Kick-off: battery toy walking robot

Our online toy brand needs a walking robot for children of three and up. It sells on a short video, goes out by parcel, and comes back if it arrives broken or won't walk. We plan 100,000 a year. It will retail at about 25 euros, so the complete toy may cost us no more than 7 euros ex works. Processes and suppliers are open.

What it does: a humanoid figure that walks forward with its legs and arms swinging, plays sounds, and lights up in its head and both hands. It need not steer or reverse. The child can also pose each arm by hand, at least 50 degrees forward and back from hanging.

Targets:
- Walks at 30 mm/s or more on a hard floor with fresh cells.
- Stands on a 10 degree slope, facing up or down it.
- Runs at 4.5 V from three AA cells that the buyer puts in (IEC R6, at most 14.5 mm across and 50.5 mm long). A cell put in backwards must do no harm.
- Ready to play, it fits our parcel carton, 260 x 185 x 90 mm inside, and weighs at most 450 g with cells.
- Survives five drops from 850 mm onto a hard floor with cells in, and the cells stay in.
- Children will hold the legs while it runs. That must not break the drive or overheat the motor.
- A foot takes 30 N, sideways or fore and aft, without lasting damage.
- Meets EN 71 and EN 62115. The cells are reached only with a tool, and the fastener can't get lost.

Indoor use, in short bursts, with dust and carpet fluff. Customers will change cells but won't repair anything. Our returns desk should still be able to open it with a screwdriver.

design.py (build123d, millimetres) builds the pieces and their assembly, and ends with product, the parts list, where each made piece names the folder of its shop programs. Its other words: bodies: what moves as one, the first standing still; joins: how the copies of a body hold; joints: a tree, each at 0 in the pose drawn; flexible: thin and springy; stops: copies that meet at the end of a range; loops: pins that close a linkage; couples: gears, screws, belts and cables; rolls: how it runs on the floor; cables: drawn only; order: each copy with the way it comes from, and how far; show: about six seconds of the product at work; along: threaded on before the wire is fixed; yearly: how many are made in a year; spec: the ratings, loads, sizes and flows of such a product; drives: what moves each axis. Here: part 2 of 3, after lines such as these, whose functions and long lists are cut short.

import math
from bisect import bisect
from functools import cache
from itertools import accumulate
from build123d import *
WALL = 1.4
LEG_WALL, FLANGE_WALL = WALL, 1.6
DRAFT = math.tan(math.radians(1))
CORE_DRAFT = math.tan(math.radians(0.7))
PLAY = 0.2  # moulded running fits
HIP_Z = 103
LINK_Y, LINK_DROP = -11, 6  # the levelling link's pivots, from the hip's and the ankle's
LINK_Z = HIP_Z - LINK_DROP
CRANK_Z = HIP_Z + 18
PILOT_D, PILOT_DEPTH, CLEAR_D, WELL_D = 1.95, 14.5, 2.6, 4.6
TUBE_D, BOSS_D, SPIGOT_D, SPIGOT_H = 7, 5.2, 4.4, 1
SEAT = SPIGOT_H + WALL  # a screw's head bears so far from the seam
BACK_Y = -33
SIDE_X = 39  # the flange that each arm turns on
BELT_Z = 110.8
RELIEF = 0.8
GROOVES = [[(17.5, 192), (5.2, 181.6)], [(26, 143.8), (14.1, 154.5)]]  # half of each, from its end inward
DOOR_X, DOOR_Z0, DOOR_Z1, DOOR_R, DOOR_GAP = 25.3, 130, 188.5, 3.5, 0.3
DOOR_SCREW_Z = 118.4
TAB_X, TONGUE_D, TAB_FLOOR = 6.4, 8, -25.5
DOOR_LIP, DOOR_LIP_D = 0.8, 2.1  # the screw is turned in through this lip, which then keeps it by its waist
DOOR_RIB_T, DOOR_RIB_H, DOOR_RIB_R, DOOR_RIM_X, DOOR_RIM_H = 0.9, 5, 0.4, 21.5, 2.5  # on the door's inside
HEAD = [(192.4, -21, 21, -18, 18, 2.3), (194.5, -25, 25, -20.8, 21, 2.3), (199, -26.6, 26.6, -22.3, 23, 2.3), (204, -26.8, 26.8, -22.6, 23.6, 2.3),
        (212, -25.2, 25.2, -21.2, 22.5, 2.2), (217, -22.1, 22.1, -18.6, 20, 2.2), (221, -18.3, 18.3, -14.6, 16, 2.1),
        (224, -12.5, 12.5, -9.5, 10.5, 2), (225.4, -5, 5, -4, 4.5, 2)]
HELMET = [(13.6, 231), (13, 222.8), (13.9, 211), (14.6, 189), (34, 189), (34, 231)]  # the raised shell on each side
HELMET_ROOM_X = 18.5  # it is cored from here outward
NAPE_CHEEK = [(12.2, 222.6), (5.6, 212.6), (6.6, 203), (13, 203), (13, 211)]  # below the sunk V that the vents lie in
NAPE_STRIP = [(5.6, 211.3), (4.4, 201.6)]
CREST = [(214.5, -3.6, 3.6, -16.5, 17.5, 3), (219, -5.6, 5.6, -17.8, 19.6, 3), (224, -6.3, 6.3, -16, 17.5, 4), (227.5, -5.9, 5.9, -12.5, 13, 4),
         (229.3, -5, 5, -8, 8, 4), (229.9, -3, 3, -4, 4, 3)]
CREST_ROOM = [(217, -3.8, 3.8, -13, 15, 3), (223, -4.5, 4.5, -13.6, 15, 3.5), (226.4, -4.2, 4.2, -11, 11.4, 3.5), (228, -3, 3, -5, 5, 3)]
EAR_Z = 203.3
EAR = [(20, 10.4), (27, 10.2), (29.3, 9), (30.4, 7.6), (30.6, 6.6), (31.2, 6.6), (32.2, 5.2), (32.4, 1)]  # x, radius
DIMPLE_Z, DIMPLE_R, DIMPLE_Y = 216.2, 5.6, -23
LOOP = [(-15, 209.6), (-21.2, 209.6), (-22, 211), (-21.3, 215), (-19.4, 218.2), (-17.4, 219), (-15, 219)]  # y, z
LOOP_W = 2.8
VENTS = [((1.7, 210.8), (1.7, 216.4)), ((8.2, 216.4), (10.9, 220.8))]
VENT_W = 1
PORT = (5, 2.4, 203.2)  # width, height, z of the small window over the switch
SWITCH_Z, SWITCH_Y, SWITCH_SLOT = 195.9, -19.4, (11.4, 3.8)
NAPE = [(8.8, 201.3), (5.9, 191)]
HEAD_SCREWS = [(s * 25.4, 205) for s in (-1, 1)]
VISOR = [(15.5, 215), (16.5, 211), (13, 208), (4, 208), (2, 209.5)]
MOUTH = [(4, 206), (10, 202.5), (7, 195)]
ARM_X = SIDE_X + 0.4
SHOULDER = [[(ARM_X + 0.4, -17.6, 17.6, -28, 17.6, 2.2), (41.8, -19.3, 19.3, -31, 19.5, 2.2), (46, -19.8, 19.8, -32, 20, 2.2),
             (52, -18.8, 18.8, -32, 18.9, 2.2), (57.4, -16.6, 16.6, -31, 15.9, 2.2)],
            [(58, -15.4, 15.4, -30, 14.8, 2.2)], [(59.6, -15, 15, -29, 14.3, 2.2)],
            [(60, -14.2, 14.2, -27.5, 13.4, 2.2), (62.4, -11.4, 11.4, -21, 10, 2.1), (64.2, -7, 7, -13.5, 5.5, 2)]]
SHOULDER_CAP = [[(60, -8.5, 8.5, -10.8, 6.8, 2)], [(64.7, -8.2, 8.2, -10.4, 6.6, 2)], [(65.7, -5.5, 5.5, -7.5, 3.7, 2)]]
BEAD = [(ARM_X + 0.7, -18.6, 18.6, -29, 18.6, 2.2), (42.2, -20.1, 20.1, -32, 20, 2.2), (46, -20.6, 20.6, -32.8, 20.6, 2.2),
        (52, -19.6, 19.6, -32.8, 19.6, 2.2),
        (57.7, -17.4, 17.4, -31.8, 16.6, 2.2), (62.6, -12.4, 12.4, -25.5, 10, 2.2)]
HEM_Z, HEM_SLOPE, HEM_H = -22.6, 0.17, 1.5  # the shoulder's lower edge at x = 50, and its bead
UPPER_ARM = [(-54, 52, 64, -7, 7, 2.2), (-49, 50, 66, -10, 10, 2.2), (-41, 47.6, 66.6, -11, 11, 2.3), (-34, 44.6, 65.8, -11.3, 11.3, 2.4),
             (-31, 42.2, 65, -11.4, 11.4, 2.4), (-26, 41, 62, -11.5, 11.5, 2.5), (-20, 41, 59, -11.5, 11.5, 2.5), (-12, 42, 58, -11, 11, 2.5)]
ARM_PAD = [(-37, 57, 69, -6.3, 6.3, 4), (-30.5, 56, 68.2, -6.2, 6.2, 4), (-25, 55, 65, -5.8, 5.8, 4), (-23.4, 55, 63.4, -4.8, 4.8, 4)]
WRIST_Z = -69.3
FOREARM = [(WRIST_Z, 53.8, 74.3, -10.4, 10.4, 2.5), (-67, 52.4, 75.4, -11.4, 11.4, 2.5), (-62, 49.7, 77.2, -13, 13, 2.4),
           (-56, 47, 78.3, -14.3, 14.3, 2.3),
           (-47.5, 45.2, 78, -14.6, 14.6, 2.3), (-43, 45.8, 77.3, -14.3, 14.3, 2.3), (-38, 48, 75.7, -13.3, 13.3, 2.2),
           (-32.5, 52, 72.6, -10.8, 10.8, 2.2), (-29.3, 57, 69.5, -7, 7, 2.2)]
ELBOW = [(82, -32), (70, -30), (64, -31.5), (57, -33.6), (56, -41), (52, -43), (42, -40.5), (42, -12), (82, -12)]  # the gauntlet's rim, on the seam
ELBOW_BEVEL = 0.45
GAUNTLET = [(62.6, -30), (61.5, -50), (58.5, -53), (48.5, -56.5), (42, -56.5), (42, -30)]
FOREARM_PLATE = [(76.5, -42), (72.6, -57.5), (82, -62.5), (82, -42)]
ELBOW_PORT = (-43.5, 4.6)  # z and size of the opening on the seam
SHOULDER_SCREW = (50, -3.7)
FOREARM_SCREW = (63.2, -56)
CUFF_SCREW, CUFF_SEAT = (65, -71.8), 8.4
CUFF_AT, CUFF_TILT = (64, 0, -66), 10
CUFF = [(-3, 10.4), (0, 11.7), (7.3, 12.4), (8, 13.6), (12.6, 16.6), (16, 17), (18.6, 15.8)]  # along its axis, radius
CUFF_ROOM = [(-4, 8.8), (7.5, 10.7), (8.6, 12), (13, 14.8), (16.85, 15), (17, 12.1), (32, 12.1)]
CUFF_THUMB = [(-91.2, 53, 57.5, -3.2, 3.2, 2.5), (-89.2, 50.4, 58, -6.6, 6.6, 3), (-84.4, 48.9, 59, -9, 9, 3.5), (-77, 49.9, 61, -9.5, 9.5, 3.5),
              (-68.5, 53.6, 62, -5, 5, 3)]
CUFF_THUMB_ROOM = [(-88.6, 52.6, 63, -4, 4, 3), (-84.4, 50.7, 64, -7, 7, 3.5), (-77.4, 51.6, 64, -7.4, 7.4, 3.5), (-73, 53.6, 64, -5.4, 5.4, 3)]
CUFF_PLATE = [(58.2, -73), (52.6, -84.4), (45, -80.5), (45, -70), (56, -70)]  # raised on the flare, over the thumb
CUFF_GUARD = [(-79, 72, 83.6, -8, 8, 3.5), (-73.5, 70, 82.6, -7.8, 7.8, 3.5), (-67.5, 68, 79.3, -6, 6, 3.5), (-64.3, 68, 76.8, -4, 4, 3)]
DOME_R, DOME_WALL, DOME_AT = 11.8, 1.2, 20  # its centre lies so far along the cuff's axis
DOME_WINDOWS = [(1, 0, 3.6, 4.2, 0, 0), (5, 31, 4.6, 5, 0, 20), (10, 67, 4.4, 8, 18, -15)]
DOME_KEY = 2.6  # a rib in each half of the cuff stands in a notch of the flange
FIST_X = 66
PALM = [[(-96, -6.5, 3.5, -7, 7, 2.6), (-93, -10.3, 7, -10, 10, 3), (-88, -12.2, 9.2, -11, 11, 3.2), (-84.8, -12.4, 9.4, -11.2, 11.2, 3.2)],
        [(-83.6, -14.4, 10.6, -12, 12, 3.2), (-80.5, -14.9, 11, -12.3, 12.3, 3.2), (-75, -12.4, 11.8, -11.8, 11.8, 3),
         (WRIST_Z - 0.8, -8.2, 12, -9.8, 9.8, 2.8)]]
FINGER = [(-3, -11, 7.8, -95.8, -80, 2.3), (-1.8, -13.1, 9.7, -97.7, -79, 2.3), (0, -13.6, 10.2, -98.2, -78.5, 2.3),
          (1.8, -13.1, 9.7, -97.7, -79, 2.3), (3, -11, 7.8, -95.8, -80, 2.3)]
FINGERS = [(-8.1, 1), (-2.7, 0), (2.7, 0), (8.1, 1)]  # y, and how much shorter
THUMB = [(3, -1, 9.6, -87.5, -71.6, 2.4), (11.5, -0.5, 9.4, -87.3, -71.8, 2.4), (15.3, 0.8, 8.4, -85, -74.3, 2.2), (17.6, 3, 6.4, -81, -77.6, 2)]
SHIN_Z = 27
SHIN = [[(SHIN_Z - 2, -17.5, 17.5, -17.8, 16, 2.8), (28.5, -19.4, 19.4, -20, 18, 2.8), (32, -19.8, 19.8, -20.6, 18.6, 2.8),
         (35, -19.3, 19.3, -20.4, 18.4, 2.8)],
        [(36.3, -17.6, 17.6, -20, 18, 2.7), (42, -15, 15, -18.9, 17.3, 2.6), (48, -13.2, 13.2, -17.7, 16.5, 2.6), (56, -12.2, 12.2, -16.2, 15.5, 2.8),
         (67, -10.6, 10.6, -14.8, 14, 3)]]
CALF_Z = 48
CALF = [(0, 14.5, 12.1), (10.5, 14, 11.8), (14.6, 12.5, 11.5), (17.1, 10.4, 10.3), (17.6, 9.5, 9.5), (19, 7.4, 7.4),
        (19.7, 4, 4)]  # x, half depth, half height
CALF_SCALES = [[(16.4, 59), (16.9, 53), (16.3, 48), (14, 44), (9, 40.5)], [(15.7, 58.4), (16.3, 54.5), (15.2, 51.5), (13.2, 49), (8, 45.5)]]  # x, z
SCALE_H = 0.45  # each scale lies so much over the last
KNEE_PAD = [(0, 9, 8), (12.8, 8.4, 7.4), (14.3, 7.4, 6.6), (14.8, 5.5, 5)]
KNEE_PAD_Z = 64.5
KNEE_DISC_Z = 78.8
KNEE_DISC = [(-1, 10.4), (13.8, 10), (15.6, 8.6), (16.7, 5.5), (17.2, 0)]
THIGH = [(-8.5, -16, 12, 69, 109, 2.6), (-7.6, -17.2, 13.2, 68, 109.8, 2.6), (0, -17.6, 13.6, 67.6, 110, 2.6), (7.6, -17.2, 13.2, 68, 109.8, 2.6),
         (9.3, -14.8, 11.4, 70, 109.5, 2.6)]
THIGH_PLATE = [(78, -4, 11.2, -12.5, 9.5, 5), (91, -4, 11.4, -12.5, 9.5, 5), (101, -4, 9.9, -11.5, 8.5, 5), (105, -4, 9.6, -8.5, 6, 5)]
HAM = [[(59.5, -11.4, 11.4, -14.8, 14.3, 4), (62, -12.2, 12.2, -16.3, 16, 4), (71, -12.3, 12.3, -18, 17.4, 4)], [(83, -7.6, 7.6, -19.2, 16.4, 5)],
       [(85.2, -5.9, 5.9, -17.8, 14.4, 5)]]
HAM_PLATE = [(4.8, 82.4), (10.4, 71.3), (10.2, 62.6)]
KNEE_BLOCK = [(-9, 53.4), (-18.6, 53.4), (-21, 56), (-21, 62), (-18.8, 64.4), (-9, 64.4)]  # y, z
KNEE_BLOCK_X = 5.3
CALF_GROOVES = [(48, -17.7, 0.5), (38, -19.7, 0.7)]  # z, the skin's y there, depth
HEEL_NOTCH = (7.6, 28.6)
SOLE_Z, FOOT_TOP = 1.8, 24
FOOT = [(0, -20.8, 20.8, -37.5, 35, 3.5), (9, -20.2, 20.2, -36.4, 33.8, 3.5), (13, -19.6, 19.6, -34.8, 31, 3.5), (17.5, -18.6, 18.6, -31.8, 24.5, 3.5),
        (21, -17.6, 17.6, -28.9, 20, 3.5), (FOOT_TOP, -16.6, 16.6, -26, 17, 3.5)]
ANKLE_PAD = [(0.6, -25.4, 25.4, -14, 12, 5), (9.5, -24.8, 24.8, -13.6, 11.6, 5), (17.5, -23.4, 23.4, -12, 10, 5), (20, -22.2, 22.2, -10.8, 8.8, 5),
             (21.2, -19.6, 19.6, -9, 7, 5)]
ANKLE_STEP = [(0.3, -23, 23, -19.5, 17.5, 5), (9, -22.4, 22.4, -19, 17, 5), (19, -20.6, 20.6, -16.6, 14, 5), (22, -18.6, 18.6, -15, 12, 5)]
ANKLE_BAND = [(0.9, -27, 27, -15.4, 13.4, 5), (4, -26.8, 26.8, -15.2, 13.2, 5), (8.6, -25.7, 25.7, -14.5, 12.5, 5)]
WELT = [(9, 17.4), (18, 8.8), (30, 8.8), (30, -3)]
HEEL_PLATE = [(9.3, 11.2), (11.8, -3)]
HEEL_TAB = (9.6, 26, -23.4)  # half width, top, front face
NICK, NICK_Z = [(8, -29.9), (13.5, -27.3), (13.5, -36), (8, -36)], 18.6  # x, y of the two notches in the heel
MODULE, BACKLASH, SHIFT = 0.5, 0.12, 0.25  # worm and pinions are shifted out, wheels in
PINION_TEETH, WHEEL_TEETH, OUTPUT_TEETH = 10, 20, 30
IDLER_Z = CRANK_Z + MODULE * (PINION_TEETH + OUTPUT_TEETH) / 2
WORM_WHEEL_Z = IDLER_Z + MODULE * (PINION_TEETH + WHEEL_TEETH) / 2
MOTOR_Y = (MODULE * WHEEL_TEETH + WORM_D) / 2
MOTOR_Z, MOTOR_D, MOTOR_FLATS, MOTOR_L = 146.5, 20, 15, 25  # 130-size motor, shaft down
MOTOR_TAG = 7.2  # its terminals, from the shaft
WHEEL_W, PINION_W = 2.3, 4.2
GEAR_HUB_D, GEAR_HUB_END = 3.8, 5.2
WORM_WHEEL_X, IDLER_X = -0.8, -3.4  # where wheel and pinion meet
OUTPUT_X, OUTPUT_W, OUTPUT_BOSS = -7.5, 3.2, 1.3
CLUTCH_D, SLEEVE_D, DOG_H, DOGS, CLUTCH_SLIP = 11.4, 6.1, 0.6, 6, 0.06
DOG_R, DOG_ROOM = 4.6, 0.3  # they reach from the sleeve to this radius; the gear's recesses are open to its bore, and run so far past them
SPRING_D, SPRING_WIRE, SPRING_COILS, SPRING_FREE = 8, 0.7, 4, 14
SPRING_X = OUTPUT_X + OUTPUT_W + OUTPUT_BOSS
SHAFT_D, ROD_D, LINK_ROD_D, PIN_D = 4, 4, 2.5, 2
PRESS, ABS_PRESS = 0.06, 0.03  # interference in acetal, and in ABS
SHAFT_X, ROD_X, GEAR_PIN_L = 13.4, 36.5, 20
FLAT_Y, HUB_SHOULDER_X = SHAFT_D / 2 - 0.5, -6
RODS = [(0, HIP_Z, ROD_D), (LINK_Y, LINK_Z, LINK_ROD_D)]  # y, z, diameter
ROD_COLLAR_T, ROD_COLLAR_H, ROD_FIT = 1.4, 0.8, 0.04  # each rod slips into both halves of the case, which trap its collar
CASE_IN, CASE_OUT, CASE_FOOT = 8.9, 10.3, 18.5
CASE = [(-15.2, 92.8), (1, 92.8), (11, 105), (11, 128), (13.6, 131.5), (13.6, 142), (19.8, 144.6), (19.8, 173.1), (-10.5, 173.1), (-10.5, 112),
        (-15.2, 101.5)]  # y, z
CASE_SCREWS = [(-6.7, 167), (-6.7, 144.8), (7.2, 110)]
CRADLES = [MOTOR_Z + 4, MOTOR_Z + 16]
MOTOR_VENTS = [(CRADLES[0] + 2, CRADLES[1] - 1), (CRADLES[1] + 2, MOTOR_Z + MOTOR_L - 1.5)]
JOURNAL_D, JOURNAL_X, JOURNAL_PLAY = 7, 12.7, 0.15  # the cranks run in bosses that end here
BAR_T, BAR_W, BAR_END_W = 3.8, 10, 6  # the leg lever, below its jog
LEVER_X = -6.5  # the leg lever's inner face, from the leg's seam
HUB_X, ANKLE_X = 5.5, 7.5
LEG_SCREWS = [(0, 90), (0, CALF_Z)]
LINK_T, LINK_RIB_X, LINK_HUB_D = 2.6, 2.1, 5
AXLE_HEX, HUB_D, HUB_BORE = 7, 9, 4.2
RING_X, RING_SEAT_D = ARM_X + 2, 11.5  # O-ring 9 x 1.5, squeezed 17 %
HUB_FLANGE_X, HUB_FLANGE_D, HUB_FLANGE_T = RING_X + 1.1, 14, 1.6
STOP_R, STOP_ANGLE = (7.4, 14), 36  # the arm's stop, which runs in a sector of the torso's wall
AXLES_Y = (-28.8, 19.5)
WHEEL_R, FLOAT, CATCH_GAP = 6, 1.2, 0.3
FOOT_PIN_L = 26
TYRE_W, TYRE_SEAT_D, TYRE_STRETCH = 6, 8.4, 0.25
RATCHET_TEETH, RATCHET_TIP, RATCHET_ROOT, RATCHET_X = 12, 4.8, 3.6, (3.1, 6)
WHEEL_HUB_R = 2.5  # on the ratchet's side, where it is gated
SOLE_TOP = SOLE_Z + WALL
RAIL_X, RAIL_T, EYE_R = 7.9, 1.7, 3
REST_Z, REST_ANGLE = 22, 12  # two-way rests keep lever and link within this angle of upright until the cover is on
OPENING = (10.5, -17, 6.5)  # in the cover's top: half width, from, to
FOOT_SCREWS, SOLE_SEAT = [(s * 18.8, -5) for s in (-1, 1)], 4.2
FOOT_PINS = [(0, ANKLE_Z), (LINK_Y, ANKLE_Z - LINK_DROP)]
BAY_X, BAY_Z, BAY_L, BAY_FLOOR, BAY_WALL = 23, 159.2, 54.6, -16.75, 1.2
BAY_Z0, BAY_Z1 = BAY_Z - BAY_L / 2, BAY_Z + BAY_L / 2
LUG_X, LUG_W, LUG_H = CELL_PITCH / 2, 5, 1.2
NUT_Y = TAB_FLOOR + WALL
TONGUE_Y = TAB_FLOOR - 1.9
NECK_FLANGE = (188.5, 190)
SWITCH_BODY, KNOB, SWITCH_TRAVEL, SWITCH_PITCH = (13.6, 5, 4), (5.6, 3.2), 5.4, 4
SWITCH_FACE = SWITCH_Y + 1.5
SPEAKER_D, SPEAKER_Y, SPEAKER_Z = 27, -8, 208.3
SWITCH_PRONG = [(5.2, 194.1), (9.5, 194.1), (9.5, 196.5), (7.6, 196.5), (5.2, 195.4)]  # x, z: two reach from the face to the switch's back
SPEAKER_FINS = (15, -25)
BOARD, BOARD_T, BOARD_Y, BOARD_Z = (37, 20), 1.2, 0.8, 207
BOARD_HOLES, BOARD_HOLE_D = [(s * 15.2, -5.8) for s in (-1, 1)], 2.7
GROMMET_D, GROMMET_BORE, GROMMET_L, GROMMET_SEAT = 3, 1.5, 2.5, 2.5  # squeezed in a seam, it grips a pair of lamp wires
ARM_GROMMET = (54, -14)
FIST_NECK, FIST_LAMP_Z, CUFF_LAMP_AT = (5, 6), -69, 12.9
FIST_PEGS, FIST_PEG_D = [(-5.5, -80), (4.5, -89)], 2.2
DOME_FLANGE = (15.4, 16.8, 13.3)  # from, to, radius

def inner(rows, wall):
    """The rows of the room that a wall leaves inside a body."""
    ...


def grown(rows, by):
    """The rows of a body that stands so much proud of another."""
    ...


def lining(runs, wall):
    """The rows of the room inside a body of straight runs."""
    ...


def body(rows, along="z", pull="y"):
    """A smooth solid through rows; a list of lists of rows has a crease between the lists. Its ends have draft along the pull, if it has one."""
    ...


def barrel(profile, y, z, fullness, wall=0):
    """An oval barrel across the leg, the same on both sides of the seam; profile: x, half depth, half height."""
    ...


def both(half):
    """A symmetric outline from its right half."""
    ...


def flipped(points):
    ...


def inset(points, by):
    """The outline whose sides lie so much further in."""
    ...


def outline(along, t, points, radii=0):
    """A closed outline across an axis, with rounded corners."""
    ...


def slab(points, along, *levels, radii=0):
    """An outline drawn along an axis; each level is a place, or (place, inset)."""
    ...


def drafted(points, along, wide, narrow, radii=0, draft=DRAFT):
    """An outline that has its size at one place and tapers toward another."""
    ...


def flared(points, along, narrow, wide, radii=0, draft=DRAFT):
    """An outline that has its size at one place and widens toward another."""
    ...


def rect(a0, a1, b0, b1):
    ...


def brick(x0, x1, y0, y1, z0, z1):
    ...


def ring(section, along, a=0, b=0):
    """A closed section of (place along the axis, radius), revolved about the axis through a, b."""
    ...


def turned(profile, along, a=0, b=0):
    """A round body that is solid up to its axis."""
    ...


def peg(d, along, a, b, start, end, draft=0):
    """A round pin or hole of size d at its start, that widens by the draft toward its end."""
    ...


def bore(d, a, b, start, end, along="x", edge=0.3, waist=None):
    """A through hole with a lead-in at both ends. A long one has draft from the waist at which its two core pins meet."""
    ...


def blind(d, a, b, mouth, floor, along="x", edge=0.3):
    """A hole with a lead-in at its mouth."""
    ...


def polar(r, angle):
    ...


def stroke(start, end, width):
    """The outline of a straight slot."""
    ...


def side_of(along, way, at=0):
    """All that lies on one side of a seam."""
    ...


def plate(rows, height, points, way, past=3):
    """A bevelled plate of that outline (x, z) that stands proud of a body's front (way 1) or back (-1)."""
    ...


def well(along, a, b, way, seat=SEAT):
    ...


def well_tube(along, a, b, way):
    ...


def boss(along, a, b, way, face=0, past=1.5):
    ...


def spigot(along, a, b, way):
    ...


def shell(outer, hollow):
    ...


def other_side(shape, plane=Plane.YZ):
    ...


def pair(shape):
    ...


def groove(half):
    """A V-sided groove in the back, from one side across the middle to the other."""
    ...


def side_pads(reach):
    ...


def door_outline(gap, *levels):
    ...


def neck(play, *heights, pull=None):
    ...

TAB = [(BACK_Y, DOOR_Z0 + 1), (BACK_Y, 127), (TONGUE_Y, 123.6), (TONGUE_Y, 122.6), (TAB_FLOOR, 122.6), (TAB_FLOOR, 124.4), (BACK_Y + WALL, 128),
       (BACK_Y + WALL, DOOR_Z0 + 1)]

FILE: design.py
def make_battery_door():
    with BuildPart() as door:
        add(door_outline(0, BACK_Y, BACK_Y + WALL))
        add([pad & door_outline(0, BACK_Y - 2, BACK_Y + 0.5) for pad in side_pads(BACK_Y + 1)])
        add([groove(half) for half in GROOVES], mode=Mode.SUBTRACT)
        with BuildSketch(Plane.YZ):
            Polygon(*TAB, align=None)
        extrude(amount=TAB_X, both=True)
        with BuildSketch(Plane.XZ.offset(-TAB_FLOOR)):
            with Locations((0, DOOR_SCREW_Z)):
                Circle(TONGUE_D / 2)
                Rectangle(TONGUE_D, 5, align=(Align.CENTER, Align.MIN))
        extrude(amount=TAB_FLOOR - TONGUE_Y)
        add(ring([(TONGUE_Y + 0.2, 2.7), (TONGUE_Y - 1.4, 2.8), (TONGUE_Y - 1.4, 3.7), (TONGUE_Y + 0.2, 3.9)], "y", 0, DOOR_SCREW_Z))
        add(peg(DOOR_LIP_D, "y", 0, DOOR_SCREW_Z, TONGUE_Y - 1, TAB_FLOOR), mode=Mode.SUBTRACT)
        add(peg(2.8, "y", 0, DOOR_SCREW_Z, TONGUE_Y + DOOR_LIP, TAB_FLOOR + 1), mode=Mode.SUBTRACT)
        # Two lugs hook behind the top of the recess
        inside, top = BACK_Y + WALL, DOOR_Z1 + LUG_H
        lug = [(inside - 0.3, BAY_Z1 + 0.2), (inside + 1.5, BAY_Z1 + 0.2), (inside + 1.5, top), (inside + 0.4, top), (inside + 0.1, DOOR_Z1),
               (inside - 0.3, DOOR_Z1)]
        add(pair(slab(lug, "x", LUG_X - LUG_W / 2, LUG_X + LUG_W / 2)))
        # A rim inside the bay's lower wall and two ribs between the cells keep it flat and hooked when the cells strike it
        root, foot, rim, tip = inside - 0.3, BAY_Z0 + 0.1, inside + DOOR_RIM_H, inside + DOOR_RIB_H
        add(flared(rect(-DOOR_RIM_X, DOOR_RIM_X, foot, foot + DOOR_RIB_T), "y", rim, root, draft=CORE_DRAFT))
        side = [(root, foot + 0.4), (rim, foot + 0.4), (tip, foot + 2), (tip, BAY_Z1 - 4), (inside + 1.2, BAY_Z1 + 0.6), (root, BAY_Z1 + 0.6)]
        blade = flared(rect(LUG_X - DOOR_RIB_T / 2, LUG_X + DOOR_RIB_T / 2, DOOR_Z0, DOOR_Z1), "y", tip, root, draft=CORE_DRAFT)
        add(pair(blade & slab(side, "x", 0, DOOR_X)))
        roots = door.edges().filter_by_position(Axis.Y, inside - 0.01, inside + 0.01).filter_by_position(Axis.Z, foot + DOOR_RIB_T, BAY_Z1)
        fillet(roots.filter_by_position(Axis.X, -BAY_X, BAY_X), DOOR_RIB_R)
    return door.part


# ================================================================ head
def ear(wall=0):
    profile = EAR if not wall else [(EAR[0][0], EAR[0][1] - wall), (EAR[1][0] - 0.4, EAR[1][1] - wall), (EAR[3][0] - 1.1, EAR[3][1] - 1.2),
                                    (EAR[3][0] - 0.6, 1)]
    return turned(profile, "x", 0, EAR_Z)


def raised_head(height):
    return [(z + height * max(z - 210, 0) / 15, x0 - height, x1 + height, y0 - height, y1 + height, n) for z, x0, x1, y0, y1, n in HEAD]


def head_skin(way):
    with BuildPart() as skin:
        add(body(HEAD))
        add(body(CREST))
        add(pair(plate(raised_head(0.5), 0.3, HELMET, way)))
        add(pair(ear()))
        add(neck(0, NECK_FLANGE[0] + 0.5, HEAD[0][0] + 1))
        add(neck(2, *NECK_FLANGE, pull="y"))
    return skin.part


@cache
def head_room():
    with BuildPart() as room:
        add(body(inner(HEAD, WALL)))
        add(pair(body(inner(raised_head(RELIEF), WALL)) & slab(rect(HELMET_ROOM_X, 40, 180, 240), "y", (-30, 30 * DRAFT), 0, (30, 30 * DRAFT))))
        add(body(CREST_ROOM))
        add(pair(ear(WALL)))
        add(neck(-WALL, NECK_FLANGE[0] - 1, HEAD[1][0] + 1))
    return room.part


def dimple(wall=0):
    return Solid.make_sphere(DIMPLE_R + wall, Plane((0, DIMPLE_Y, DIMPLE_Z), z_dir=(1, 0, 0), x_dir=(0, -1, 0)))


def head_back_outer():
    with BuildPart() as outer:
        add(head_skin(-1))
        add(plate(HEAD, 0.6, both(NAPE_STRIP), -1, -10))
        add(pair(plate(HEAD, 0.5, NAPE_CHEEK, -1, -3)))
        add(side_of("y", 1), mode=Mode.SUBTRACT)
        add(dimple(), mode=Mode.SUBTRACT)
        add(slab(LOOP, "x", (-LOOP_W / 2, 0.5), (-LOOP_W / 2 + 0.6, 0), (LOOP_W / 2 - 0.6, 0), (LOOP_W / 2, 0.5)))
        add([vent for a, b in VENTS for vent in pair(flared(stroke(a, b, VENT_W), "y", -9.5, -24, draft=CORE_DRAFT))], mode=Mode.SUBTRACT)
        add(slab(inset(both(NAPE), 1), "y", SWITCH_Y, (SWITCH_Y - 5, -1.6)), mode=Mode.SUBTRACT)
        for w, h, z in (PORT, (*SWITCH_SLOT, SWITCH_Z)):
            add(flared(rect(-w / 2, w / 2, z - h / 2, z + h / 2), "y", SWITCH_FACE + 0.5, -26, 0.4), mode=Mode.SUBTRACT)
        add([well("y", x, z, -1) for x, z in HEAD_SCREWS], mode=Mode.SUBTRACT)
    return outer.part


def head_back_hollow():
    length, depth, height = SWITCH_BODY
    pocket = rect(-length / 2 - 0.05, length / 2 + 0.05, SWITCH_Z - height / 2 - 0.05, SWITCH_Z + height / 2 + 0.05)
    with BuildPart() as hollow:
        add(head_room())
        add(dimple(1.3), mode=Mode.SUBTRACT)
        add(flared(inset(both(NAPE), -0.4), "y", SWITCH_Y + 1.2, -26), mode=Mode.SUBTRACT)
        add(flared(inset(pocket, -1.2), "y", SWITCH_FACE + 3, -24), mode=Mode.SUBTRACT)
        add(flared(pocket, "y", SWITCH_FACE, SWITCH_FACE + depth + 4, draft=CORE_DRAFT))
        # Four stepped fins seat the speaker behind the vents
        for angle in SPEAKER_FINS:
            ends = [(x, SPEAKER_Z + z) for x, z in (polar(SPEAKER_D / 2 + r, angle) for r in (-2.2, 1.6))]
            add(pair(flared(stroke(*ends, 1.5), "y", SPEAKER_Y + 2, -26, draft=CORE_DRAFT)), mode=Mode.SUBTRACT)
        add(peg(SPEAKER_D + 0.1, "y", 0, SPEAKER_Z, SPEAKER_Y, SPEAKER_Y + 2.5))
        add([boss("y", x, BOARD_Z + z, -1, BOARD_Y - BOARD_T, 0) for x, z in BOARD_HOLES], mode=Mode.SUBTRACT)
        add([well_tube("y", x, z, -1) for x, z in HEAD_SCREWS], mode=Mode.SUBTRACT)
    return hollow.part


def make_head_back():
    return shell(head_back_outer(), head_back_hollow())


def switch_prong(root):
    """It stands behind the switch's case, and takes the thumb's push."""
    return flared(SWITCH_PRONG, "y", SWITCH_FACE + SWITCH_BODY[1] + 0.05, root, draft=CORE_DRAFT)


def head_front_outer():
    with BuildPart() as outer:
        add(head_skin(1))
        add(plate(HEAD, 1, both(MOUTH), 1, -10))
        add(side_of("y", -1), mode=Mode.SUBTRACT)
        add(flared(both(VISOR), "y", 9, 27), mode=Mode.SUBTRACT)
        add([flared(stroke((x, 197.3), (x, 201.6), 1.1), "y", 17, 27, draft=CORE_DRAFT) for x in (-3.2, 0, 3.2)], mode=Mode.SUBTRACT)
        add([spigot("y", x, z, 1) for x, z in HEAD_SCREWS])
        add(pair(switch_prong(0.4)))
    return outer.part


def head_front_hollow():
    with BuildPart() as hollow:
        add(head_room())
        add([boss("y", x, z, 1) for x, z in HEAD_SCREWS], mode=Mode.SUBTRACT)
        for drop in (0, 1):  # in front of the seam each prong stands on the floor
            add(pair(Pos(0, 0, -drop) * switch_prong(24)), mode=Mode.SUBTRACT)
    return hollow.part


def make_head_front():
    return shell(head_front_outer(), head_front_hollow())


def visor_outer():
    """A lens that fills the face's window, on a flange that is cemented behind it."""
    with BuildPart() as outer:
        add(body(inner(HEAD, WALL + 0.06)) & drafted(inset(both(VISOR), -1.4), "y", 6, 27))
        add(body(grown(HEAD, -0.3)) & drafted(inset(both(VISOR), 0.05), "y", 7, 27))
    return outer.part


def visor_hollow():
    with BuildPart() as hollow:
        add(body(inner(HEAD, WALL + 1.3)))
    return hollow.part


def make_visor():
    return shell(visor_outer(), visor_hollow())


# ================================================================ arms: drawn hanging, as the right one; both halves have the same outer form
def hem_cut(rise):
    """All that lies below the shoulder's slanting lower edge."""
    points = [(x, HEM_Z + rise + (x - 50) * HEM_SLOPE) for x in (30, 75)] + [(75, -60), (30, -60)]
    return slab(points, "y", (-25, 25 * DRAFT * (1 if rise == HEM_H else -1)), 0, 25)


def elbow_cut(drop=0):
    low = lambda by: [(x, z - by) for x, z in inset(ELBOW, -drop)]
    return Solid.make_loft([outline("y", y, low(-y * ELBOW_BEVEL)) for y in (-17, 17)], ruled=True)


CUFF_PLACE = Location(CUFF_AT, (0, -CUFF_TILT, 0))


def down(profile):
    """A round body along the cuff's axis, drawn down from its origin."""
    return turned([(-s, r) for s, r in profile], "z")


@cache
def arm_skin(cuffed):
    with BuildPart() as skin:
        if cuffed:
            add(arm_skin(False))
            add(down(CUFF + [(CUFF[-1][0] + 0.3, 1)]).moved(CUFF_PLACE))
            add([body(CUFF_THUMB), body(CUFF_GUARD)])
            add(down([(s - 0.3, r + RELIEF) for s, r in CUFF[3:6]] + [(17.6, 15)]).moved(CUFF_PLACE) & slab(CUFF_PLATE, "y", (-20, 2), (-8, 0.3), (1, 0)))
        else:
            add(body(SHOULDER, "x"))
            add(hem_cut(HEM_H / 2), mode=Mode.SUBTRACT)
            add((body(BEAD, "x") & hem_cut(HEM_H)) - hem_cut(0))
            add(body(SHOULDER_CAP, "x"))
            add(body(UPPER_ARM))
            add(body(ARM_PAD))
            near, far = STOP_R
            stop = [(1, near - 0.45), polar(near, 90 + STOP_ANGLE / 2), polar(far, 90 + STOP_ANGLE / 2), polar(far, 90 + STOP_ANGLE / 4), (1, far + 0.1)]
            add(slab(stop, "x", SIDE_X - FLANGE_WALL - 0.3, ARM_X + 1.1))
            add(body(FOREARM) + [plate(FOREARM, RELIEF - 0.1, edge, -1) for edge in (GAUNTLET, FOREARM_PLATE)] - elbow_cut())
        add(side_of("y", 1), mode=Mode.SUBTRACT)
    return skin.part


def fist_neck(play, *heights, x=0, pull=None):
    return body([[(z, x - FIST_NECK[0] - play, x + FIST_NECK[0] + play, -FIST_NECK[1] - play, FIST_NECK[1] + play, 3.5)] for z in heights], pull=pull)


def lamp_seat(flange):
    """The room for a 5 mm LED that points down from its flange, with its leads above."""
    return turned([(flange + 4, 2), (flange + 0.1, 2), (flange + 0.1, 3), (flange - 1.1, 3), (flange - 1.1, 2.6), (flange - 6, 2.6)], "z")


def dome_key(play, way):
    half = (DOME_KEY + play) / 2
    return brick(-half, half, way * (DOME_R + 0.7 - play), way * 16, -DOME_FLANGE[0] + 1, -DOME_FLANGE[1] - 0.6)


@cache
def arm_shared_room():
    with BuildPart() as room:
        add(body(inner(SHOULDER, WALL), "x"))
        add(hem_cut(WALL + 0.1), mode=Mode.SUBTRACT)
        add(body(inner(UPPER_ARM, WALL)))
        add(body(inner(ARM_PAD, WALL)))
        add(body(inner(FOREARM, WALL)) - elbow_cut(WALL + 0.2))
        add(peg(ELBOW_PORT[1], "x", 0, ELBOW_PORT[0], 43, 52))
        # The thick seat of the shoulder hub and its friction ring, and the rib that squeezes the grommet
        add(flared(rect(ARM_X, HUB_FLANGE_X - PLAY, -8.8, 21), "y", 2, -22, draft=CORE_DRAFT), mode=Mode.SUBTRACT)
        add(turned([(ARM_X - 1, HUB_D / 2 + 0.1), (RING_X - 0.9, HUB_D / 2 + 0.1), (RING_X - 0.9, RING_SEAT_D / 2),
                    (HUB_FLANGE_X + 0.5, RING_SEAT_D / 2)], "x"))
        x, z = ARM_GROMMET
        add(flared(rect(x - 3.5, x + 3.5, z - 0.5, z + 0.5), "y", 2, -22, draft=CORE_DRAFT), mode=Mode.SUBTRACT)
        add(peg(GROMMET_SEAT, "z", x, 0, z - 1.5, z + 1.5))
    return room.part


@cache
def arm_room(cuffed):
    with BuildPart() as room:
        add(arm_shared_room())
        if cuffed:
            add(down(CUFF_ROOM).moved(CUFF_PLACE))
            add(body([[row] for row in CUFF_THUMB_ROOM]))
            add(body(inner(CUFF_GUARD, WALL)))
            add(flared(rect(-4.4, 4.4, -DOME_FLANGE[0] + 0.45, -CUFF_LAMP_AT + 1), "y", 2, -18, draft=CORE_DRAFT).moved(CUFF_PLACE),
                mode=Mode.SUBTRACT)
            add(dome_key(0, -1).moved(CUFF_PLACE), mode=Mode.SUBTRACT)
            add(lamp_seat(-CUFF_LAMP_AT).moved(CUFF_PLACE))
        else:
            add(fist_neck(0.15, WRIST_Z - 2, WRIST_Z + 3, x=FIST_X))
    return room.part


def arm_screws(cuffed):
    return [(*SHOULDER_SCREW, SEAT), (*CUFF_SCREW, CUFF_SEAT) if cuffed else (*FOREARM_SCREW, SEAT)]


def arm_outer(cuffed, way):
    with BuildPart() as outer:
        add(arm_skin(cuffed) if way < 0 else arm_skin(cuffed).mirror(Plane.XZ))
        for x, z, seat in arm_screws(cuffed):
            add(well("y", x, z, way, seat) if way < 0 else spigot("y", x, z, way), mode=Mode.SUBTRACT if way < 0 else Mode.ADD)
    return outer.part


def arm_hollow(cuffed, way):
    with BuildPart() as hollow:
        add(arm_room(cuffed) if way < 0 else arm_room(cuffed).mirror(Plane.XZ))
        add([(well_tube if way < 0 else boss)("y", x, z, way) for x, z, _ in arm_screws(cuffed)], mode=Mode.SUBTRACT)
    return hollow.part


def make_right_arm_back():
    return shell(arm_outer(True, -1), arm_hollow(True, -1))


def make_right_arm_front():
    return shell(arm_outer(True, 1), arm_hollow(True, 1))


def make_left_arm_back():
    return other_side(shell(arm_outer(False, -1), arm_hollow(False, -1)))


def make_left_arm_front():
    return other_side(shell(arm_outer(False, 1), arm_hollow(False, 1)))


# ================================================================ hands
@cache
def fist_skin():
    with BuildPart() as skin:
        add(body(PALM, pull="x"))
        for y, short in FINGERS:
            add(body([(y + t, x0 + short / 2, x1 - short / 2, z0 + short, z1, n) for t, x0, x1, z0, z1, n in FINGER], "y", "x"))
        add(body(THUMB, "x", pull=None))
        add(fist_neck(0, WRIST_Z - 2, WRIST_Z + 2.4))
        add(fist_neck(1.3, WRIST_Z + 1.85, WRIST_Z + 3.1, pull="x"))
    return skin.part


@cache
def fist_room():
    with BuildPart() as room:
        add(body(inner(PALM, 1.4), pull="x"))
        add(body(inner(THUMB, 1.4), "x", pull=None))
        add(lamp_seat(FIST_LAMP_Z))
    return room.part


def fist_outer(way):
    with BuildPart() as outer:
        add(fist_skin())
        add(side_of("x", -way), mode=Mode.SUBTRACT)
        if way < 0:
            r = FIST_PEG_D / 2
            add([turned([(-0.5, r), (2.7, r), (3, r - 0.3)], "x", y, z) for y, z in FIST_PEGS])
    return outer.part


def fist_hollow(way):
    """The back of the hand has two pegs, which are cemented into the tubes of the palm."""
    with BuildPart() as hollow:
        add(fist_room())
        for y, z in FIST_PEGS:
            hole = FIST_PEG_D / 2 + 0.04
            add(peg(3, "x", y, z, 4, -20, CORE_DRAFT) if way < 0 else ring([(3.4, 0), (3.4, hole), (-1, hole), (-1, 2.1), (20, 2.4), (20, 0)], "x", y,
                                                                           z), mode=Mode.SUBTRACT)
    return hollow.part


def make_fist_back():
    return shell(fist_outer(-1), fist_hollow(-1))


def make_fist_palm():
    return shell(fist_outer(1), fist_hollow(1))


def dome_form(wall):
    r, top = DOME_R - wall, DOME_FLANGE[0] - wall
    with BuildPart() as form:
        with BuildSketch(Plane.XZ):
            with BuildLine():
                Polyline((0, -DOME_AT - r), (0, -top), (r + 0.08, -top), (r, -DOME_AT))
                RadiusArc((r, -DOME_AT), (0, -DOME_AT - r), r)
            make_face()
        revolve(axis=Axis.Z)
    return form.part


def dome_windows():
    """Each is narrowest on the plane where the mould shuts off; its z points outward, and its x toward the pole."""
    return [(Pos(0, 0, -DOME_AT) * Rot(0, 0, phase + 360 * k / count) * Rot(0, 180 - angle, 0) * Pos(0, 0, DOME_R - DOME_WALL) * Rot(0, lean, 0), width,
             length) for count, angle, width, length, phase, lean in DOME_WINDOWS for k in range(count)]


def long_hexagon(width, length):
    shoulder = length / 2 - width / math.sqrt(12)
    return both([(shoulder, -width / 2), (length / 2, 0), (shoulder, width / 2)])


def dome_outer():
    with BuildPart() as outer:
        add(dome_form(0))
        add(down([(DOME_FLANGE[0], DOME_FLANGE[2]), (DOME_FLANGE[1], DOME_FLANGE[2])]))
        for place, width, length in dome_windows():
            add(slab(long_hexagon(width, length), "z", (-2.4, -0.25), 0, (2.4, -0.25)).moved(place), mode=Mode.SUBTRACT)
        add([dome_key(PLAY, way) for way in (-1, 1)], mode=Mode.SUBTRACT)
    return outer.part


def dome_hollow():
    return dome_form(DOME_WALL)


def make_dome():
    return shell(dome_outer(), dome_hollow())


# ================================================================ legs: drawn as the right one
def knee_block(wall=0):
    x = KNEE_BLOCK_X - wall
    return slab(inset(KNEE_BLOCK, wall), "x", (-x, 1.8 - wall * 0.7), (-x + 2 - wall * 0.7, 0.08), 0, (x - 2 + wall * 0.7, 0.08),
                (x, 1.8 - wall * 0.7))


@cache
def leg_skin():
    with BuildPart() as skin:
        add(body(SHIN, pull=None))
        add(barrel(CALF, -1, CALF_Z, 2.3))
        for k, edge in enumerate(CALF_SCALES, 1):
            raised = barrel([(x, d + k * SCALE_H, h + k * 0.1) for x, d, h in CALF[:4]], -1, CALF_Z, 2.3)
            add(raised & slab([(0, edge[0][1] + 0.4), *edge, (0, edge[-1][1] - 3), *flipped(edge)], "y", -20, 20))
        add(barrel(KNEE_PAD, -1, KNEE_PAD_Z, 3.5))
        add(body(HAM, pull="x"))
        add([plate(HAM, RELIEF, both(HAM_PLATE), way, -6) for way in (-1, 1)])
        add(body([[row] for row in THIGH], "x", pull=None))
        add(body(THIGH_PLATE, pull="x"))
        add(turned(KNEE_DISC, "x", -1, KNEE_DISC_Z))
        add(knee_block())
        add([turned([(-14, 1.3), (0, 1.1), (14, 1.3)], "x", y - 1.1 + depth, z) for z, y, depth in CALF_GROOVES], mode=Mode.SUBTRACT)
        add(slab(both([(25, SHIN_Z + 25 * CORE_DRAFT), (25, 20)]) + [(0, SHIN_Z)], "y", -25, 25), mode=Mode.SUBTRACT)
    return skin.part


@cache
def leg_room():
    with BuildPart() as room:
        add(body([[row] for row in inner(SHIN, LEG_WALL)[::3]], pull=None))
        add(barrel([CALF[k] for k in (0, 1, 2, 3, 5)], -1, CALF_Z, 2.3, LEG_WALL))
        add(barrel(KNEE_PAD[:2] + KNEE_PAD[3:], -1, KNEE_PAD_Z, 3.5, LEG_WALL))
        add(body(lining(HAM, LEG_WALL), pull="x"))
        add(body(lining([[row] for row in THIGH_PLATE[:3]], LEG_WALL), pull="x"))
        add(body([[(x - math.copysign(LEG_WALL, x) * (x != 0), *grown([row], -LEG_WALL)[0][0][1:])] for row in THIGH for x in row[:1]], "x",
                 pull=None))
        add(turned([(x - LEG_WALL * (x > 0), r - LEG_WALL) for x, r in KNEE_DISC[:4]], "x", -1, KNEE_DISC_Z))
        add(drafted(rect(-5, 3, 68, 73), "x", 8, 12.2))  # opens the knee pad's room into the disc's
        add(knee_block(LEG_WALL))
        half, top = HEEL_NOTCH
        add(slab(both([(half, top), (half, SHIN_Z - 3)]) + [(0, top + half * DRAFT)], "y", -25, -12))
    return room.part

@cache
def leg_outer(way):
    with BuildPart() as outer:
        add(leg_skin())
        add(side_of("x", -way), mode=Mode.SUBTRACT)
        if way < 0:
            add([well("x", y, z, way) for y, z in LEG_SCREWS], mode=Mode.SUBTRACT)
            add([peg(ROD_D + 0.4, "x", 0, HIP_Z, -12, -5), peg(6.6, "x", LINK_Y, LINK_Z, -12, -5)], mode=Mode.SUBTRACT)
        else:
            add([spigot("x", y, z, way) for y, z in LEG_SCREWS])
    return outer.part


@cache
def leg_hollow(way):
    with BuildPart() as hollow:
        add(leg_room())
        add([(well_tube if way < 0 else boss)("x", y, z, way) for y, z in LEG_SCREWS], mode=Mode.SUBTRACT)
        if way < 0:
            add(flared(rect(-BAR_W / 2 - 0.1, BAR_W / 2 + 0.1, HIP_Z + 2, BELT_Z + 1), "x", LEVER_X - 0.1, 1, draft=CORE_DRAFT))
        else:
            r = (ROD_D + PLAY) / 2
            add(ring([(HUB_X + 0.1, r + 0.3), (HUB_X + 0.1, r + 1.5), (10, r + 1.6), (10, r), (HUB_X + 0.4, r)], "x", 0, HIP_Z), mode=Mode.SUBTRACT)
    return hollow.part


@cache
def make_right_leg_inner():
    return shell(leg_outer(-1), leg_hollow(-1))


@cache
def make_right_leg_outer():
    return shell(leg_outer(1), leg_hollow(1))


def make_left_leg_inner():
    return other_side(make_right_leg_inner())


def make_left_leg_outer():
    return other_side(make_right_leg_outer())


# ================================================================ feet: the same left and right
def foot_cover_outer():
    half, top, front = HEEL_TAB
    with BuildPart() as outer:
        add(body(FOOT, pull=None))
        add([plate(FOOT, RELIEF, both(WELT), way, -4) for way in (-1, 1)])
        add(plate(grown(FOOT, RELIEF), RELIEF, both(HEEL_PLATE), -1, -12))
        add(body(grown(FOOT + [(top + 1, -15, 15, -24.4, 15, 3.5)], 0.4), pull=None) & drafted(rect(-half, half, -40, front + 0.3), "z", 8, top))
        for rows in (ANKLE_STEP, ANKLE_PAD, ANKLE_BAND):
            add(body(rows, pull=None))
        add(side_of("z", -1, SOLE_Z), mode=Mode.SUBTRACT)
        add(pair(flared(NICK, "z", NICK_Z, FOOT_TOP + 4)), mode=Mode.SUBTRACT)
        add(flared(rect(-OPENING[0], OPENING[0], *OPENING[1:]), "z", FOOT_TOP - WALL - 0.5, FOOT_TOP + 1, 1.5), mode=Mode.SUBTRACT)
    return outer.part


def foot_cover_hollow():
    with BuildPart() as hollow:
        add(body(inner([(-2, *FOOT[0][1:])] + FOOT[1:], WALL), pull=None))
        add(body([[(z, *grown([row], RELIEF - WALL)[0][0][1:])] for z, row in zip((0, WELT[1][1] - 1.8), FOOT)], pull=None))
        for rows in (ANKLE_PAD, ANKLE_STEP, ANKLE_BAND):
            add(body(inner([(-1.5, *rows[0][1:])] + rows[1:], WALL), pull=None))
        seat, r = SOLE_SEAT + WALL, BOSS_D / 2
        add([boss("z", x, y, 1, seat, 0) for x, y in FOOT_SCREWS], mode=Mode.SUBTRACT)
        add([ring([(seat - 0.1, r - 0.5), (seat + 0.5, r + 0.1), (seat - 0.1, r + 0.1)], "z", x, y) for x, y in FOOT_SCREWS])
        # Ribs hold the axles down in the sole's slots, and step down past their ends with a lead-in
        end, top = FOOT_PIN_L / 2 + PLAY, WHEEL_R + PIN_D / 2 + 0.05
        for y in (y + FLOAT / 2 for y in AXLES_Y):
            rib = flared(rect(OPENING[0] + 0.4, 22, y - 1.1, y + 1.1), "z", WHEEL_R - 1.8, FOOT_TOP, draft=CORE_DRAFT)
            add(pair(rib - slab([(0, 0), (end + 5.4, 0), (end, WHEEL_R - 0.6), (end, top), (0, top)], "y", y - 3, y + 3)), mode=Mode.SUBTRACT)
        # Two more stand past the ends of the ankle pins, and keep them in
        for y, z in FOOT_PINS:
            rib = flared(rect(end, 27, y - 0.5, y + 0.5), "z", z - 1.8, FOOT_TOP, draft=CORE_DRAFT)
            add(rib - slab([(0, z - 3), (end + 2, z - 3), (0, z + end - 1)], "y", y - 3, y + 3), mode=Mode.SUBTRACT)
    return hollow.part


def make_foot_cover():
    return shell(foot_cover_outer(), foot_cover_hollow())


def sole_windows():
    return [rect(-TYRE_W / 2 - 0.6, RATCHET_X[1] + 0.4, y - WHEEL_R + 0.2, y + WHEEL_R + FLOAT - 0.2) for y in AXLES_Y]


def sole_rails():
    with BuildPart() as rails:
        (ankle_y, ankle_z), (link_y, link_z), low = *FOOT_PINS, WHEEL_R + 2
        add(pair(drafted(rect(RAIL_X, RAIL_X + RAIL_T, AXLES_Y[0] - 3.4, AXLES_Y[1] + 4.8), "z", SOLE_TOP - 0.5, ankle_z + EYE_R + 1, draft=CORE_DRAFT)))
        add(slab([(-40, low), (link_y - 6, low), (link_y - EYE_R, link_z + EYE_R), (link_y + 4.5, link_z + EYE_R), (ankle_y - EYE_R, ankle_z + EYE_R),
                  (ankle_y + EYE_R, ankle_z + EYE_R), (ankle_y + 9, low), (40, low), (40, 30), (-40, 30)], "x", -12, 12), mode=Mode.SUBTRACT)
        with BuildSketch(Plane.YZ):
            with Locations(*[(y + FLOAT / 2, WHEEL_R - PIN_D / 2 - 0.1) for y in AXLES_Y]):
                Rectangle(PIN_D + FLOAT, 5, align=(Align.CENTER, Align.MIN))
        extrude(amount=12, both=True, mode=Mode.SUBTRACT)
        # The ankle pins slip through the right rail, and are pressed into the left one until they meet a post
        for y, z in FOOT_PINS:
            add(blind(PIN_D + 0.02, y, z, RAIL_X + RAIL_T, 0, edge=0.45), mode=Mode.SUBTRACT)
            add(peg(PIN_D - ABS_PRESS, "x", y, z, 0, -RAIL_X - RAIL_T), mode=Mode.SUBTRACT)
            add(flared(rect(-FOOT_PIN_L / 2 - 1.1, -FOOT_PIN_L / 2 - 0.05, y - 1.5, y + 1.5), "z", z + 1, SOLE_TOP - 0.5, draft=CORE_DRAFT))
        # Rests in front of the lever, which stands to one side or the other, and behind the link
        lean, bar = math.tan(math.radians(REST_ANGLE)), LEVER_X + BAR_T / 2
        front, rear = ankle_y + BAR_END_W / 2 + 0.3 + (REST_Z - ankle_z) * lean, link_y - LINK_T / 2 - (REST_Z - link_z) * lean
        for x, y0, y1 in ((bar, front, front + 2.5), (-bar, front, front + 2.5), (0, rear - 2.5, rear)):
            add(flared(rect(x - 0.5, x + 0.5, y0, y1), "z", REST_Z, SOLE_TOP - 0.5, draft=CORE_DRAFT))
    return rails.part


def make_sole():
    """Two rails carry the ankle pins and the axles. As the foot goes back, each axle rolls forward until a tooth meets its catch."""
    with BuildPart() as sole:
        for rows in (grown(FOOT, RELIEF)[0], ANKLE_BAND, ANKLE_STEP):
            add(body([[(z, *grown([rows[0]], -WALL - 0.7)[0][0][1:])] for z in (SOLE_Z, SOLE_TOP)], pull=None))
        add(sole_rails())
        for y in AXLES_Y:
            nose, post = y + RATCHET_TIP + CATCH_GAP, y + WHEEL_R + FLOAT - 0.2
            with BuildSketch(Plane.YZ.offset(RATCHET_X[0] + 0.4)):
                Polygon((post, SOLE_TOP - 0.5), (post + 3, SOLE_TOP - 0.5), (post + 2.4, WHEEL_R + 2.6), (post - 0.3, WHEEL_R + 2.5),
                        (nose + 0.6, WHEEL_R + 1.3), (nose, WHEEL_R + 0.9), (nose, WHEEL_R + 0.05), (post, WHEEL_R + 0.05), align=None)
            extrude(amount=RATCHET_X[1] - RATCHET_X[0] - 0.5)
        add([slab(window, "z", 0, SOLE_TOP + 0.5) for window in sole_windows()], mode=Mode.SUBTRACT)
        for x, y in FOOT_SCREWS:
            # A socket takes the cover's boss, and so locates the cover
            add(peg(TUBE_D + 0.4, "z", x, y, SOLE_SEAT + WALL + SPIGOT_H, SOLE_TOP - 0.5, DRAFT))
            add(blind(BOSS_D + PLAY, x, y, SOLE_SEAT + WALL + SPIGOT_H, SOLE_SEAT + WALL, "z"), mode=Mode.SUBTRACT)
            add(turned([(0, WELL_D / 2 + 0.15), (SOLE_SEAT, WELL_D / 2), (SOLE_SEAT, CLEAR_D / 2), (SOLE_SEAT + 3, CLEAR_D / 2)], "z", x, y),
                mode=Mode.SUBTRACT)
    return sole.part


def make_ratchet_wheel():
    step = 360 / RATCHET_TEETH
    with BuildPart() as wheel:
        add(turned([(-ANKLE_X, 2.2), (-TYRE_W / 2, 2.3), (-TYRE_W / 2, TYRE_SEAT_D / 2 - 0.4), (-TYRE_W / 2 + 0.4, TYRE_SEAT_D / 2),
                    (RATCHET_X[0], TYRE_SEAT_D / 2),
                    (RATCHET_X[0], WHEEL_HUB_R + 0.1), (ANKLE_X, WHEEL_HUB_R)], "x"))
        with BuildSketch(Plane.YZ.offset(RATCHET_X[0])):
            Polygon(*[p for k in range(RATCHET_TEETH) for p in (polar(RATCHET_TIP, k * step - 4), polar(RATCHET_TIP, k * step),
                                                                polar(RATCHET_ROOT, k * step))], align=None)
        extrude(amount=RATCHET_X[1] - RATCHET_X[0])
        add(bore(PIN_D + PLAY, 0, 0, -ANKLE_X, ANKLE_X, waist=RATCHET_X[0]), mode=Mode.SUBTRACT)
    return wheel.part


def make_tyre():
    with BuildPart() as tyre:
        with BuildSketch(Plane.YZ):
            Circle(WHEEL_R)
            Circle((TYRE_SEAT_D - TYRE_STRETCH) / 2, mode=Mode.SUBTRACT)
        extrude(amount=TYRE_W / 2, both=True)
        fillet(tyre.edges().filter_by(GeomType.CIRCLE).sort_by(SortBy.RADIUS)[-2:], 0.7)
    return tyre.part


# ================================================================ gearbox
def motor_section(play, *heights):
    with BuildPart() as can:
        with BuildSketch(Plane.XY.offset(heights[0])):
            Circle(MOTOR_D / 2 + play)
            Rectangle(MOTOR_FLATS + 2 * play, 2 * MOTOR_D, mode=Mode.INTERSECT)
        extrude(amount=heights[1] - heights[0])
    return can.part


def gearbox_outer(way):
    with BuildPart() as outer:
        add(slab(CASE, "x", 0, (way * (CASE_OUT - 0.6), 0.15), (way * CASE_OUT, 0.7), radii=2.2))
        # The rods' bosses reach to the pelvis walls, which place the gearbox sideways
        for y, z, d in RODS:
            r = d / 2 + 1.4
            add(turned([(way * (CASE_OUT - 0.5), r + 0.15), (way * (CASE_FOOT - 0.5), r), (way * CASE_FOOT, r - 0.5)], "x", y, z))
            add(blind(d + ROD_FIT, y, z, way * CASE_FOOT, way * (CASE_FOOT - 3), edge=0.2), mode=Mode.SUBTRACT)
        add(peg(JOURNAL_D + 3, "x", 0, CRANK_Z, way * JOURNAL_X, way * (CASE_OUT - 0.5), DRAFT))
        add([peg(5, "x", 0, z, way * (GEAR_PIN_L / 2 + 1.4), way * (CASE_OUT - 0.5), DRAFT) for z in (WORM_WHEEL_Z, IDLER_Z)])
        add([flared(rect(MOTOR_Y - 6.5, MOTOR_Y + 6.5, *span), "x", way * (CASE_IN - 0.3), way * (CASE_OUT + 1), 1.5) for span in MOTOR_VENTS],
            mode=Mode.SUBTRACT)
        # Half of the tube that backs the door's nut
        add(peg(5.6, "y", 0, DOOR_SCREW_Z, NUT_Y + 2.3, CASE[8][0] + 0.6) - side_of("x", -way))
        add(blind(JOURNAL_D + JOURNAL_PLAY, 0, CRANK_Z, way * JOURNAL_X, way * (CASE_IN - 0.5)), mode=Mode.SUBTRACT)
        for y, z in CASE_SCREWS:
            add(well("x", y, z, way) if way > 0 else spigot("x", y, z, way), mode=Mode.SUBTRACT if way > 0 else Mode.ADD)
    return outer.part


def gearbox_hollow(way):
    wall, on_motor = CASE_OUT - CASE_IN, Location((0, MOTOR_Y, 0))
    back, front, top = MOTOR_Y - MOTOR_D / 2 - 1.5, MOTOR_Y + MOTOR_D / 2 + 1, MOTOR_Z + MOTOR_L
    with BuildPart() as hollow:
        add(slab(CASE, "x", (-way * 2, wall), (way * CASE_IN, wall + 0.15), radii=2.2))
        # Tubes guide the rods in, and trap their collars
        for y, z, d in RODS:
            face, seat, r = ROD_COLLAR_T / 2 + 0.1, CASE_FOOT - 3, (d + ROD_FIT) / 2
            mouth = r + (seat - face) * CORE_DRAFT
            add(peg(d + 3.2, "x", y, z, way * face, way * CASE_OUT, CORE_DRAFT), mode=Mode.SUBTRACT)
            add(turned([(way * (face - 0.1), mouth + 0.35), (way * (face + 0.25), mouth), (way * seat, r), (way * (seat + 0.3), r - 0.3)], "x", y, z))
        add(peg(3.2, "y", 0, DOOR_SCREW_Z, NUT_Y, CASE[8][0] - 0.3))
        # The motor's end wall and its two cradles
        for y, z0, z1 in [(back - 0.9, MOTOR_Z - 1.4, MOTOR_Z - 0.15)] + [(back, z, z + 1.1) for z in CRADLES]:
            add(flared(rect(y, front, z0, z1), "x", -way * 3, way * CASE_OUT, draft=CORE_DRAFT), mode=Mode.SUBTRACT)
        add(motor_section(0.1, MOTOR_Z + 1, top - 1).moved(on_motor))
        add([peg(6.2, "z", 0, MOTOR_Y, MOTOR_Z - 2, MOTOR_Z + 0.5), peg(10.2, "z", 0, MOTOR_Y, top - 0.5, top + 3)])
        add(brick(-2, 2, MOTOR_Y - MOTOR_TAG - 1.2, MOTOR_Y + MOTOR_TAG + 1.2, top - 0.4, top + 3))
        # Bosses with blind holes for the gear pins; they also place the gears sideways
        for x, z in ((WORM_WHEEL_X, WORM_WHEEL_Z), (IDLER_X, IDLER_Z)):
            face = x + way * ((GEAR_HUB_END if way > 0 else PINION_W) + PLAY / 2)
            add(peg(4.2, "x", 0, z, face, way * CASE_OUT, CORE_DRAFT), mode=Mode.SUBTRACT)
            floor = way * (GEAR_PIN_L / 2 + 0.2)
            add(turned([(face - way * 0.1, PIN_D / 2 + 0.45), (face + way * 0.3, PIN_D / 2 + 0.01 + abs(floor - face) * CORE_DRAFT),
                        (floor, PIN_D / 2 + 0.01)], "x", 0, z))
        add([(well_tube if way > 0 else boss)("x", y, z, way) for y, z in CASE_SCREWS], mode=Mode.SUBTRACT)
        if way > 0:
            add(peg(SPIGOT_D + PLAY, "x", *CASE_SCREWS[1], -1, SPIGOT_H))  # the end wall stops at this spigot's socket
    return hollow.part


def make_gearbox_left():
    return shell(gearbox_outer(-1), gearbox_hollow(-1))


def make_gearbox_right():
    return shell(gearbox_outer(1), gearbox_hollow(1))


def gear(teeth, shift, phase=0):
    """The outline of an involute gear, 20 degrees, with a tooth on +x before it is turned by the phase."""
    pitch, alpha = MODULE * teeth / 2, math.radians(20)
    base, tip, root = pitch * math.cos(alpha), pitch + MODULE * (1 + shift), pitch - MODULE * (1.25 - shift)
    involute = lambda r: math.tan(a := math.acos(min(base / r, 1))) - a
    half = lambda r: math.degrees((MODULE * (math.pi / 2 + 2 * shift * math.tan(alpha)) - BACKLASH / 2) / (2 * pitch) + involute(pitch) - involute(r))
    start = max(base, root)
    radii = [start + (tip - start) * k / 3 for k in range(4)]
    edges = []
    for k in range(teeth):
        at, gap = phase + 360 * k / teeth, 360 / teeth
        for s in (-1, 1):
            edges.append(Edge.make_spline([Vector(polar(r, at + s * half(r))) for r in radii]))
            if start > root:
                edges.append(Edge.make_line(polar(root, at + s * half(start)), polar(start, at + s * half(start))))
        edges.append(Edge.make_line(polar(tip, at - half(tip)), polar(tip, at + half(tip))))
        edges.append(Edge.make_line(polar(root, at + half(start)), polar(root, at + gap - half(start))))
    return Face(Wire(edges))


def make_compound_gear():
    with BuildPart() as piece:
        for teeth, shift, width in ((WHEEL_TEETH, -SHIFT, WHEEL_W), (PINION_TEETH, SHIFT, -PINION_W)):
            with BuildSketch(Plane.YZ):
                add(gear(teeth, shift, 180 / teeth))
            extrude(amount=width)
        add(peg(GEAR_HUB_D, "x", 0, 0, GEAR_HUB_END, 1, CORE_DRAFT))
        add(bore(PIN_D + 0.1, 0, 0, -PINION_W, GEAR_HUB_END, edge=0.15, waist=0), mode=Mode.SUBTRACT)
    return piece.part


def dogs(play, face, reach):
    """The clutch's sloping face teeth."""
    section = both([(0.5 + DOG_H + 0.2 + 2 * play, face - 0.2), (0.5 + play, face + DOG_H + play)])
    one = slab([(x, z) for z, x in section], "y", SLEEVE_D / 2 - 0.5, reach)
    return [one.rotate(Axis.X, 360 * k / DOGS) for k in range(DOGS)]


def make_output_gear():
    with BuildPart() as piece:
        with BuildSketch(Plane.YZ.offset(OUTPUT_X)):
            add(gear(OUTPUT_TEETH, -SHIFT))
        extrude(amount=OUTPUT_W)
        add(peg(SPRING_D + 0.5, "x", 0, 0, SPRING_X, OUTPUT_X + 1))
        add(bore(SLEEVE_D + PLAY, 0, 0, OUTPUT_X, SPRING_X, edge=0.15), mode=Mode.SUBTRACT)
        add(dogs(0.03, OUTPUT_X, DOG_R + DOG_ROOM), mode=Mode.SUBTRACT)
    return piece.part


def beyond_flat(start, end):
    """What a flat takes off the crankshaft, and what fills it in a bore."""
    return brick(start, end, FLAT_Y, SHAFT_D, -SHAFT_D, SHAFT_D)


def make_clutch_hub():
    """The output gear slides and turns on its sleeve, which swells when the hub is pressed on the crankshaft."""
    back, end = -CASE_IN + 0.1, SPRING_X + 1.5
    with BuildPart() as piece:
        add(turned([(back, CLUTCH_D / 2), (OUTPUT_X, CLUTCH_D / 2), (OUTPUT_X, SLEEVE_D / 2), (end - 0.3, SLEEVE_D / 2), (end, SLEEVE_D / 2 - 0.3)],
                   "x"))
        add(dogs(0, OUTPUT_X, DOG_R))
        add(bore(SHAFT_D - PRESS, 0, 0, back, end) - beyond_flat(back - 1, HUB_SHOULDER_X), mode=Mode.SUBTRACT)
    return piece.part
